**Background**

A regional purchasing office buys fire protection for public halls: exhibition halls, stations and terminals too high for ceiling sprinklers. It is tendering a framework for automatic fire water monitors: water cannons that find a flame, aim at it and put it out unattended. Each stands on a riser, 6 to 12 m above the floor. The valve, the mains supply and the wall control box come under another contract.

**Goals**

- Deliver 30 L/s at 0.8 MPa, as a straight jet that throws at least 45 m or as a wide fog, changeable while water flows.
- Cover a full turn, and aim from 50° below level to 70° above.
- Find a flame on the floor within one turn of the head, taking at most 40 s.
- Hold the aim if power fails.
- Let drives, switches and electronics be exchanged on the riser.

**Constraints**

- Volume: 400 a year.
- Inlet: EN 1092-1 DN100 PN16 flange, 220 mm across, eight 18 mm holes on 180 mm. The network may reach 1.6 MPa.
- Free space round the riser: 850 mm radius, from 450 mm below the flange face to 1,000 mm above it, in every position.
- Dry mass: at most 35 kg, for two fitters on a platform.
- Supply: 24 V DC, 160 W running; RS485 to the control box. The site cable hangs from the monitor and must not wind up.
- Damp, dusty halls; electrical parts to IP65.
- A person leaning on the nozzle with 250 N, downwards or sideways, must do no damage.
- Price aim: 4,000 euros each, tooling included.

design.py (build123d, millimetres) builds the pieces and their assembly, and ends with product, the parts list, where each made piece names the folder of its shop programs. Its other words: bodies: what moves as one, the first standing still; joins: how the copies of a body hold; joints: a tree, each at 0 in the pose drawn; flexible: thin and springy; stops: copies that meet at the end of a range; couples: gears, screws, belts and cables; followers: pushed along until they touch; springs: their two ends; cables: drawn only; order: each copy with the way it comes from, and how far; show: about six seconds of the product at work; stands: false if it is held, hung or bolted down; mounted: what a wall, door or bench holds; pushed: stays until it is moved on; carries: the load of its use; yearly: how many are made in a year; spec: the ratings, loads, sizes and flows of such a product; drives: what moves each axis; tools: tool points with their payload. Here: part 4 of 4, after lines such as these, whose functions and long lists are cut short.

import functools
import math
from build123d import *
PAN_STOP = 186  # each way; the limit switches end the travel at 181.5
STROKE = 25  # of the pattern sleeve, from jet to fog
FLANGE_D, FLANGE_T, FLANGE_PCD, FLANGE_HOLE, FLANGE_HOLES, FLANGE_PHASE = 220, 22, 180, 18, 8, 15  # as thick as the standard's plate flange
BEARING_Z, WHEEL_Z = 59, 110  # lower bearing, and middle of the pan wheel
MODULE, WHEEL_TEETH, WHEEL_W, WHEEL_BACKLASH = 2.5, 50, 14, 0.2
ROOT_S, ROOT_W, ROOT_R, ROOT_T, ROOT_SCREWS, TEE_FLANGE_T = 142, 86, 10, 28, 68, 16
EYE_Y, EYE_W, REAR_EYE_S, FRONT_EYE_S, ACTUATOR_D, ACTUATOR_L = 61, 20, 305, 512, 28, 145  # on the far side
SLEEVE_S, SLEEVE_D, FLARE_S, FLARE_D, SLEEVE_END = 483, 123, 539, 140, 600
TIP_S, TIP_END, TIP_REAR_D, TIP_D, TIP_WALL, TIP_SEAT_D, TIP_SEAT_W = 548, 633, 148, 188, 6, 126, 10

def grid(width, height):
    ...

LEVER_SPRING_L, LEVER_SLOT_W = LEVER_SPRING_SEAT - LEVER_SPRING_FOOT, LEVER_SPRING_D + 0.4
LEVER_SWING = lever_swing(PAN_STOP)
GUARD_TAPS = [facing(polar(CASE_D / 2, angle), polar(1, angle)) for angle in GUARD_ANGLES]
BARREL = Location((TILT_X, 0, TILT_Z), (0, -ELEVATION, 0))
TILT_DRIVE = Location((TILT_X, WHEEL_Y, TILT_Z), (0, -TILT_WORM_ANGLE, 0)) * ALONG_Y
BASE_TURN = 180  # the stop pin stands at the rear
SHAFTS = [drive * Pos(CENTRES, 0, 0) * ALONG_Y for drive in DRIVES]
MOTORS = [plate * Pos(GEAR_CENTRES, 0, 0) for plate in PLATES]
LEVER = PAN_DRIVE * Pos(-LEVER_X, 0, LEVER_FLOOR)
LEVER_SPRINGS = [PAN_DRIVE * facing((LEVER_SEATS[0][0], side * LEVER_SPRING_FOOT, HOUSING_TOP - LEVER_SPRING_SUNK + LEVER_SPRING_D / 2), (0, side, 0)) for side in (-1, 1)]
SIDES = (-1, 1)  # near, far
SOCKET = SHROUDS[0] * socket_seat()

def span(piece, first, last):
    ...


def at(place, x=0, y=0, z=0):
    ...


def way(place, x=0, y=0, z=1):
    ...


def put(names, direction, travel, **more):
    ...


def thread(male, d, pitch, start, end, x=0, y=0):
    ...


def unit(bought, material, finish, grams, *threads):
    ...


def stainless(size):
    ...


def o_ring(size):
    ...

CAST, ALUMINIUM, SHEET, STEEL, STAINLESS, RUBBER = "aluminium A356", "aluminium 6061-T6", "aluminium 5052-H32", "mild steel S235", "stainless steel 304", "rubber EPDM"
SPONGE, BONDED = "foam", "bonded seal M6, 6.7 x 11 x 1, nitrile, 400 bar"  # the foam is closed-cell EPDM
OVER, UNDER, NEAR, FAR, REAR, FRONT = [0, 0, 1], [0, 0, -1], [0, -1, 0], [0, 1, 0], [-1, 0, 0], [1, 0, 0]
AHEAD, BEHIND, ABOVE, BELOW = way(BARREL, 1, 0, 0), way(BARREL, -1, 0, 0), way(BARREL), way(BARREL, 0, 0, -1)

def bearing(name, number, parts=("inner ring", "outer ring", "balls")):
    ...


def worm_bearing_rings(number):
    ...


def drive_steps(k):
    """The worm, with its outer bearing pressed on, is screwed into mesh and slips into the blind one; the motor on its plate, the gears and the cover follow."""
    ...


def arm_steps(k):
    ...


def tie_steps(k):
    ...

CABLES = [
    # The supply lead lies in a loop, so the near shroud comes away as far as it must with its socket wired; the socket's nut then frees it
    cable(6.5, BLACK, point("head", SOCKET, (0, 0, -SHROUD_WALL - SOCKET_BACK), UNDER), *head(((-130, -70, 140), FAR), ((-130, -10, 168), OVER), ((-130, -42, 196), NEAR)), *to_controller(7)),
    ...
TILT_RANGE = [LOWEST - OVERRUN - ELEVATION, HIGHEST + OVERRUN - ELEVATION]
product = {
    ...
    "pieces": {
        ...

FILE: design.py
        "Worm shim": unit("shim ring 25 x 35 x 0.5, steel, DIN 988", "steel strip, cold rolled", "steel", 1.85),
        "Tilt shim": unit("bearing shim ring 72 x 78 x 0.5, stainless", STAINLESS, "stainless steel", 2.7),
        "Stop pin": unit("hardened dowel pin ISO 8734 8 x 28", "bearing steel", "ground steel", 11),
        "Bonded seal ring": unit(BONDED, "zinc steel", "zinc steel", 0.32), "Bonded seal lip": unit(BONDED, "rubber NBR", "black rubber", 0.023),
        "Shaft circlip": unit("shaft circlip DIN 471 80 x 2.5, groove 76.5 x 2.65", "spring steel", "blackened spring steel", 28),
        "Bore circlip": unit("spiral bore circlip 110 x 4, for the DIN 472 groove 114 x 4.15", "spring steel", "blackened spring steel", 67),
        "Shoulder screw": unit("shoulder screw 8 x 20, M6, ISO 7379, stainless", STAINLESS, "stainless steel", 15, thread(True, 6, 1, -2.6, -11)),
        "Eye washer": unit("thick washer DIN 7349 M6, 6.4 x 17 x 3, stainless", STAINLESS, "stainless steel", 4.6),
        "Shroud washer": unit("large washer DIN 9021 M5, 5.3 x 15 x 1.2, blackened stainless", STAINLESS, "dark grey steel", 1.5),
        "Thermal pad": unit("thermal gap pad 56 x 14 x 3.5, 5 W/m K, adhesive on one side", "silicone", "grey rubber", 8),
        "Board spacer": unit("spacer sleeve 3.2 x 6 x 3, nylon", "PA6", "white plastic", 0.1),
        "Pan backup ring": {**unit("backup ring 70 x 75.8 x 1.4, PTFE, split", "PTFE", "white plastic", 2), "flexible": True},
        "Tilt backup ring": {**unit("backup ring 56 x 61.8 x 1.4, PTFE, split", "PTFE", "white plastic", 1.6), "flexible": True},
        **{name: {**unit(f"guide strip 4 x 1.55, filled PTFE, cut for {fit}", "PTFE", "grey plastic", 4.2), "flexible": True} for name, fit in (("Front strip", "a 104 bore"), ("Rear strip", "a 98 rod"))},
        "Dirt seal": o_ring("85x2.5"), "Pan seal": o_ring("69.4x3.5"), "Weep seal": o_ring("69.5x2.5"), "Tilt seal": o_ring("55.4x3.5"), "Arm seal": o_ring("60x3"),
        "Trunnion seal": o_ring("51.5x2.5"), "Barrel seal": o_ring("71.5x2.5"), "Sleeve seal": o_ring("99.5x2.5"),
        "Lever pin": {"bought": "ISO2338 8x20"}, "Tie screw": stainless("ISO4762 M6x16"),
        "Guard screw": stainless("ISO7380 M3x5"), "Stop bolt": stainless("ISO4762 M8x12"), "Stop nut": stainless("ISO4035 M8"), "Switch nut": {"bought": "ISO4035 M8x1"},
        "Divider screw": stainless("ISO4762 M6x20"), "Arm screw": stainless("ISO4762 M8x20"), "Boss screw": stainless("ISO4762 M5x16"), "Barrel screw": stainless("ISO4762 M8x40"),
        "Gear plate screw": stainless("ISO10642 M4x12"), "Motor screw": stainless("ISO10642 M4x12"), "Gear cover screw": stainless("ISO4762 M4x25"),
        "Gear set screw": {"bought": "ISO4026 M4x6"}, "Nozzle set screw": stainless("ISO4026 M6x10"), "Baffle nut": stainless("ISO7040 M12"), "Dowel": {"bought": "ISO2338 6x16"},
        "Pad screw": stainless("ISO10642 M4x14"), "Box screw": stainless("ISO7380 M4x12"), "Box lid screw": stainless("ISO7380 M3x10"), "Bezel screw": stainless("ISO4762 M3x12"),
        "Board screw": stainless("ISO7380 M3x10"), "Side plate screw": stainless("ISO7380 M5x10"), "Clinch nut": {"bought": "CLINCH M5"},
        "Control case screw": stainless("ISO4762 M5x10"), "Control lid screw": stainless("ISO7380 M4x12"), "Shroud screw": stainless("ISO7380 M5x12"),
    },
    "bodies": {
        "base": ["Flange-1", "Spigot-1", "Pan bearing inner ring-1", "Upper bearing inner ring-1", "Wheel spacer-1", "Key-1", "Worm wheel-1", "Shaft circlip-1", "Stop pin-1"],

        "head": ["Pan housing-1", "Dirt seal-1", "Bore circlip-1", "Lever pin-1", "Divider-1", "Pan seal-1", "Pan backup ring-1", "Weep seal-1", "Tie rod-1", "Tilt case-1", "Wheel guard-1", "Switch plate-1",
                 "Bridge-1", "Thermal pad-1", "Control board-1", "Control case-1", "Control gasket-1", "Control lid-1", "Near shroud-1", "Far shroud-1", "Socket-1", "Socket nut-1",
                 *bearing("Pan bearing", 1)[1:], *bearing("Upper bearing", 1)[1:],
                 *[name for piece in ("Lever spring", "Tilt bearing outer ring", "Tilt bearing balls", "Tilt shim", "Worm shim", "Gear plate", "Gearmotor", "Gear cover", "Grease nipple", "Arm", "Arm seal", "Dowel",
                                      "Tilt seal", "Tilt backup ring", "Bonded seal ring", "Bonded seal lip", "Tie screw", "Stop bolt", "Stop nut", "Side plate", "Twin gland") for name in span(piece, 1, 2)],
                 *[name for piece in ("Worm bearing outer ring", "Gear cover screw", "Limit switch", "Switch nut", "Control case screw", "Control lid screw") for name in span(piece, 1, 4)],
                 *[name for piece in ("Gear plate screw", "Motor screw", "Arm screw", "Boss screw", "Side plate screw", "Shroud washer", "Shroud screw") for name in span(piece, 1, 8)],
                 *span("Guard screw", 1, 3), *span("Divider screw", 1, 6), *span("Clinch nut", 1, 12), *span("Board spacer", 5, 10), *span("Board screw", 5, 10), *span("Gland", 3, 7), "Small gland-1"],
        "stop lever": ["Stop lever-1"],
        "barrel": ["Tee-1", "Key-2", "Worm wheel-2", "Limit cam-1", "Barrel-1", "Pressure sensor-1", "Rim-1", "Nozzle body-1", "Polished tube-1", "Nozzle set screw-1", "Vane spacer-1",
                   "Straightener-1", "Stud-1", "Baffle-1", "Baffle nut-1", "Sleeve seal-1", "Front strip-1", "Actuator-1", "Eye washer-1", "Shoulder screw-1", "Pad gasket-1", "Pad plate-1", "Foot gasket-1", "Sensor box-1", "Box gasket-1",
                   "Box lid-1", "Camera-1", "Flame tube-1", "Window gasket-1", "Window-1", "Bezel-1", "Detector board-1", "Large gland-1", "Elbow gland-1", "Grommet-1", *span("Gland", 1, 2),
                   *[name for piece in ("Trunnion", "Trunnion seal", "Tilt bearing inner ring", "Barrel seal") for name in span(piece, 1, 2)],
                   *[name for piece in ("Barrel screw", "Pad screw", "Box screw", "Box lid screw", "Bezel screw", "Board spacer", "Board screw") for name in span(piece, 1, 4)]],
        "sleeve": ["Sleeve-1", "Guide ring-1", "Rear strip-1", "Tip-1", "Actuator rod-1", "Eye washer-2", "Shoulder screw-2"],
        "pan worm": ["Worm-1", *span("Worm bearing inner ring", 1, 2), "Spur gear-1", "Gear set screw-1"],
        "pan rotor": ["Gearmotor shaft-1", "Spur gear-2", "Gear set screw-2"],
        "tilt worm": ["Worm-2", *span("Worm bearing inner ring", 3, 4), "Spur gear-3", "Gear set screw-3"],
        "tilt rotor": ["Gearmotor shaft-2", "Spur gear-4", "Gear set screw-4"],
    },
    # Screws, stud, guide ring and the threaded sensors are set with medium threadlocker, which also seals them; it is not listed as a join
    "joins": [
        ["Flange-1", "Spigot-1", "weld"],  # TIG fillet all round, above and below, with 309L filler
        ["Pan bearing inner ring-1", "Spigot-1", "press"], ["Upper bearing inner ring-1", "Spigot-1", "press"], ["Stop pin-1", "Worm wheel-1", "press"], ["Lever pin-1", "Pan housing-1", "press"],
        *[[part, seat, "press"] for n, housing in ((1, "Pan housing-1"), (2, "Tilt case-1")) for part, seat in (
            (f"Tilt bearing inner ring-{n}", f"Trunnion-{n}"), (f"Trunnion-{n}", "Tee-1"), (f"Dowel-{n}", "Divider-1"),
            (f"Worm bearing outer ring-{2 * n - 1}", housing), (f"Worm bearing inner ring-{2 * n}", f"Worm-{n}"))],
        *[[f"Clinch nut-{4 * k + n}", sheet, "press"] for k, sheet in enumerate(("Bridge-1", "Side plate-1", "Side plate-2")) for n in range(1, 5)],
        ["Shaft circlip-1", "Spigot-1", "snap"], ["Bore circlip-1", "Pan housing-1", "snap"], ["Tip-1", "Sleeve-1", "snap"], ["Thermal pad-1", "Control case-1", "glue"],
    ],
    "joints": [
        {"name": "pan", "type": "hinge", "on": "base", "moves": "head", "at": [0, 0, WHEEL_Z], "axis": OVER, "range": [-PAN_STOP, PAN_STOP]},
        {"name": "stop lever", "type": "hinge", "on": "head", "moves": "stop lever", "at": at(LEVER), "axis": OVER, "range": [-round(LEVER_SWING, 1), round(LEVER_SWING, 1)]},
        {"name": "tilt", "type": "hinge", "on": "head", "moves": "barrel", "at": at(BARREL), "axis": NEAR, "range": TILT_RANGE},
        {"name": "pattern", "type": "slide", "on": "barrel", "moves": "sleeve", "at": at(BARREL, FRONT_EYE_S), "axis": AHEAD, "range": [-STROKE, 0]},
        *[{"name": f"{axis} {part}", "type": "hinge", "on": "head", "moves": f"{axis} {part}", "at": at(place), "axis": way(place)}
          for k, axis in enumerate(("pan", "tilt")) for part, place in (("worm", SHAFTS[k]), ("rotor", MOTORS[k]))],
    ],
    # The sleeve's way back ends at the actuator's own switch.
    "stops": [*[{"joint": "pan", "at": side * PAN_STOP, "between": ["Stop lever-1", "Pan housing-1"]} for side in SIDES],
              *[{"joint": "stop lever", "at": side * round(LEVER_SWING, 1), "between": ["Stop lever-1", "Pan housing-1"]} for side in SIDES],
              *[{"joint": "tilt", "at": end, "between": ["Limit cam-1", f"Stop bolt-{n}"]} for n, end in enumerate(TILT_RANGE, 1)],
              {"joint": "pattern", "at": 0, "between": ["Guide ring-1", "Nozzle body-1"]}],
    "followers": [{"joint": "stop lever", "between": ["Stop lever-1", "Stop pin-1"], "pushed": True}],
    "springs": [{"copy": f"Lever spring-{n}", "from": ["stop lever", at(place)], "to": ["head", at(place, z=LEVER_SPRING_L)]} for n, place in enumerate(LEVER_SPRINGS, 1)],
    "couples": [couple for n, axis in ((1, "pan"), (2, "tilt")) for couple in (
        {"follows": f"{axis} worm", "drive": axis, "ratio": WHEEL_TEETH, "between": [f"Worm-{n}", f"Worm wheel-{n}"]},
        {"follows": f"{axis} rotor", "drive": f"{axis} worm", "ratio": -1, "between": [f"Spur gear-{2 * n}", f"Spur gear-{2 * n - 1}"]})],
    # 4.5 N m at 92 rpm, through the spur pair (0.97) and the 50:1 worm (0.28 with poor grease); the drivers limit the current to 3.6 A, which gives 5.7 N m.
    "drives": [{"joint": "pan", "by": ["Gearmotor-1", "Gearmotor shaft-1"], "rated": 60, "peak": 77, "speed": 11},
               {"joint": "tilt", "by": ["Gearmotor-2", "Gearmotor shaft-2"], "rated": 60, "peak": 77, "speed": 11},
               {"joint": "pattern", "by": ["Actuator-1", "Actuator rod-1"], "rated": 300, "peak": 400, "speed": 5}],
    "tools": [{"on": "Tip-1", "at": at(BARREL, TIP_END), "payload_kg": 2}],
    "cables": CABLES,
    "order": [
        {"put": ["Flange-1"]}, put("Spigot-1", OVER, 30),
        {"group": "pan housing", "steps": [{"put": ["Pan housing-1"]}, put("Dirt seal-1", UNDER, 10), put(worm_bearing_rings(1), way(SHAFTS[0]), 110), put("Lever pin-1", OVER, 25),
                                           put(bearing("Pan bearing", 1), OVER, 80), put("Bore circlip-1", OVER, 60)]},
        put("@pan housing", OVER, 120), put("Wheel spacer-1", OVER, 90),
        {"put": ["Key-1"], "path": [at(Rot(0, 0, BASE_TURN), -8), [0, 0, 60]]},
        {"group": "pan wheel", "steps": [{"put": ["Worm wheel-1"]}, put("Stop pin-1", OVER, 20)]},
        put("@pan wheel", OVER, 65), put("Shaft circlip-1", OVER, 50), put("Stop lever-1", OVER, 15), put(span("Lever spring", 1, 2), OVER, 10), put(bearing("Upper bearing", 1), OVER, 35),
        {"group": "divider", "steps": [{"put": ["Divider-1"]}, put("Pan backup ring-1", UNDER, 30), put("Pan seal-1", UNDER, 30), put("Weep seal-1", UNDER, 20),
                                       put("Dowel-1", NEAR, 20), put("Dowel-2", FAR, 20)]},
        put("@divider", OVER, 35), put(span("Divider screw", 1, 6), OVER, 30), put(span("Limit switch", 1, 2), OVER, 20), put(span("Switch nut", 1, 2), OVER, 30),
        *drive_steps(0),
        {"group": "near arm", "steps": [*arm_steps(0), put(span("Stop bolt", 1, 2), FAR, 15), put(span("Stop nut", 1, 2), NEAR, 10), put(span("Limit switch", 3, 4), NEAR, 15),
                                        put(span("Switch nut", 3, 4), NEAR, 35)]},
        put("Arm seal-1", NEAR, 10), put("@near arm", NEAR, 30), put(span("Arm screw", 1, 4), NEAR, 30),
        *[{"group": f"trunnion {n}", "steps": [{"put": [f"Trunnion-{n}"]}, put(f"Trunnion seal-{n}", inward, 10), put(bearing("Tilt bearing", n), outward, 25)]}
          for n, inward, outward in ((1, FAR, NEAR), (2, NEAR, FAR))],
        {"group": "tee", "steps": [{"put": ["Tee-1"]}, put("Wheel guard-1", FAR, 25), put("Key-2", BEHIND, 10), put("Worm wheel-2", FAR, 25), put("@trunnion 2", FAR, 25),
                                   put("Limit cam-1", NEAR, 10), put("@trunnion 1", NEAR, 25)]},
        put("@tee", FAR, 170), put("Tie rod-1", FAR, 220), *tie_steps(0),
        {"group": "far arm", "steps": [*arm_steps(1), put(worm_bearing_rings(3), way(SHAFTS[1]), 110)]},
        put("Arm seal-2", FAR, 10), put("@far arm", FAR, 90), put(span("Arm screw", 5, 8), FAR, 30), *tie_steps(1),
        *[put(f"Guard screw-{n}", way(TILT_DRIVE * place), 10) for n, place in enumerate(GUARD_TAPS, 1)],
        *drive_steps(1),
        {"group": "barrel", "steps": [{"put": ["Barrel-1"]}, put("Barrel seal-1", BEHIND, 15), put("Barrel seal-2", AHEAD, 15), put("Pressure sensor-1", BELOW, 15)]},
        put("@barrel", AHEAD, 20), *[{"put": [f"Barrel screw-{n}"], "path": [[42 * v for v in AHEAD], [0, math.copysign(30, y), 0]]}
                                    for n, (_, y) in enumerate(grid(ROOT_SCREWS, ROOT_SCREWS), 1)],
        put("Rim-1", AHEAD, 35),
        {"group": "nozzle", "steps": [
            {"put": ["Nozzle body-1"]}, put("Sleeve seal-1", AHEAD, 20), put("Front strip-1", AHEAD, 10),
            {"group": "vanes", "steps": [{"put": ["Straightener-1"]}, put("Stud-1", AHEAD, 25)]},
            put("@vanes", BEHIND, 260), put("Vane spacer-1", BEHIND, 120), put("Baffle-1", AHEAD, 45), put("Baffle nut-1", AHEAD, 25),
            {"group": "guide", "steps": [{"put": ["Guide ring-1"]}, put("Rear strip-1", BEHIND, 10)]},
            put("@guide", BEHIND, 170), put("Polished tube-1", BEHIND, 170), put("Sleeve-1", AHEAD, 110), put("Tip-1", AHEAD, 70)]},
        put("@nozzle", AHEAD, 35), put("Nozzle set screw-1", FAR, 15),
        put(span("Eye washer", 1, 2), FAR, 10), put(["Actuator-1", "Actuator rod-1"], FAR, 20), put(span("Shoulder screw", 1, 2), FAR, 35),
        {"group": "sensor box", "steps": [
            {"put": ["Sensor box-1"]}, put(span("Board spacer", 1, 4), NEAR, 60), put("Detector board-1", NEAR, 60), put(span("Board screw", 1, 4), NEAR, 60),
            put(["Camera-1", "Flame tube-1"], AHEAD, 45), put("Window gasket-1", AHEAD, 10), put("Window-1", AHEAD, 10), put("Bezel-1", AHEAD, 15), put(span("Bezel screw", 1, 4), AHEAD, 30),
            put("Foot gasket-1", BELOW, 10), put("Pad plate-1", BELOW, 10),
            put(span("Box screw", 1, 4), BELOW, 20), put("Grommet-1", BELOW, 20)]},
        put(span("Gland", 1, 2), FAR, 15), put("Pad gasket-1", ABOVE, 10), put("@sensor box", ABOVE, 15), put(span("Pad screw", 1, 4), ABOVE, 20),
        put("Elbow gland-1", BEHIND, 15), put("Large gland-1", BEHIND, 15), put("Box gasket-1", NEAR, 10), put("Box lid-1", NEAR, 10), put(span("Box lid screw", 1, 4), NEAR, 15),
        {"group": "near side", "steps": [{"put": ["Side plate-1"]}, put(span("Clinch nut", 5, 8), FAR, 10)]},
        {"group": "far side", "steps": [{"put": ["Side plate-2"]}, put(span("Clinch nut", 9, 12), NEAR, 10)]},
        put("@near side", NEAR, 10), put("@far side", FAR, 10), put(span("Side plate screw", 1, 2), NEAR, 15), put(span("Side plate screw", 5, 6), FAR, 15),
        {"group": "controller", "steps": [
            {"put": ["Bridge-1"]}, put(span("Clinch nut", 1, 2), FAR, 10), put(span("Clinch nut", 3, 4), NEAR, 10), put("Control case-1", REAR, 10), put(span("Control case screw", 1, 4), FRONT, 15),
            put("Thermal pad-1", REAR, 35), put(span("Board spacer", 5, 10), REAR, 35), put("Control board-1", REAR, 35), put(span("Board screw", 5, 10), REAR, 35),
            put([*span("Gland", 3, 7), "Small gland-1", *span("Twin gland", 1, 2)], UNDER, 15)]},
        put("@controller", REAR, 40), put(span("Side plate screw", 3, 4), NEAR, 15), put(span("Side plate screw", 7, 8), FAR, 15),
        put("Control gasket-1", REAR, 10), put("Control lid-1", REAR, 10), put(span("Control lid screw", 1, 4), REAR, 15),
        {"group": "near shroud", "steps": [{"put": ["Near shroud-1"]}, put("Socket-1", way(SOCKET, 0, 0, -1), 20), put("Socket nut-1", way(SOCKET), 15)]},
        put("Far shroud-1", FAR, 150), put(span("Shroud washer", 5, 8), FAR, 10), put(span("Shroud screw", 5, 8), FAR, 15),
        put("@near shroud", NEAR, 150), put(span("Shroud washer", 1, 4), NEAR, 10), put(span("Shroud screw", 1, 4), NEAR, 15),
    ],
    "show": [{"move": {"pan": -130, "tilt": -40}, "seconds": 1.5}, {"move": {"pan": 70}, "seconds": 2}, {"move": {"tilt": 45}, "seconds": 1.3}, {"move": {"pan": 55, "tilt": -20}, "seconds": 1},
             {"move": {"pattern": -STROKE}, "seconds": 0.8}, {"move": {"pan": 85, "tilt": -10}, "seconds": 0.7}, {"move": {"pan": 0, "tilt": 0, "pattern": 0}, "seconds": 1.2}],
    "carries": [{"on": ["Nozzle body-1"], "newtons": 1200, "way": BEHIND}],  # recoil at 30 L/s
    "stands": False,
    "mounted": ["Flange-1"],
    "spec": {
        "grams": 29000,
        "volts": 24, "watts": 160,
        "ip": 65,  # the shroud is open at its slot, so motors, switches, bearings and both cases are sealed themselves
        "mates": [["Flange-1", f"PCD {FLANGE_PCD}"]],
        "loads": [*[{"in": name, "bar": 16} for name in ("Spigot-1", "Divider-1", "Arm-1", "Trunnion-1", "Tee-1", "Barrel-1", "Nozzle body-1")],
                  *[{"on": "Sleeve-1", "newtons": 250, "way": push, "at": at(BARREL, FLARE_S)} for push in (BELOW, FAR)]],  # a hand that leans on the nozzle
        # The valve that starts and stops the water sits in the riser, and is no part of the monitor.
        "flows": [{"of": "water", "bar": 8, "in": [0, 0, 10], "out": at(BARREL, SLEEVE_END - 10), "bore": 4.5}],  # the narrowest place is the ring gap at the baffle
    },
}
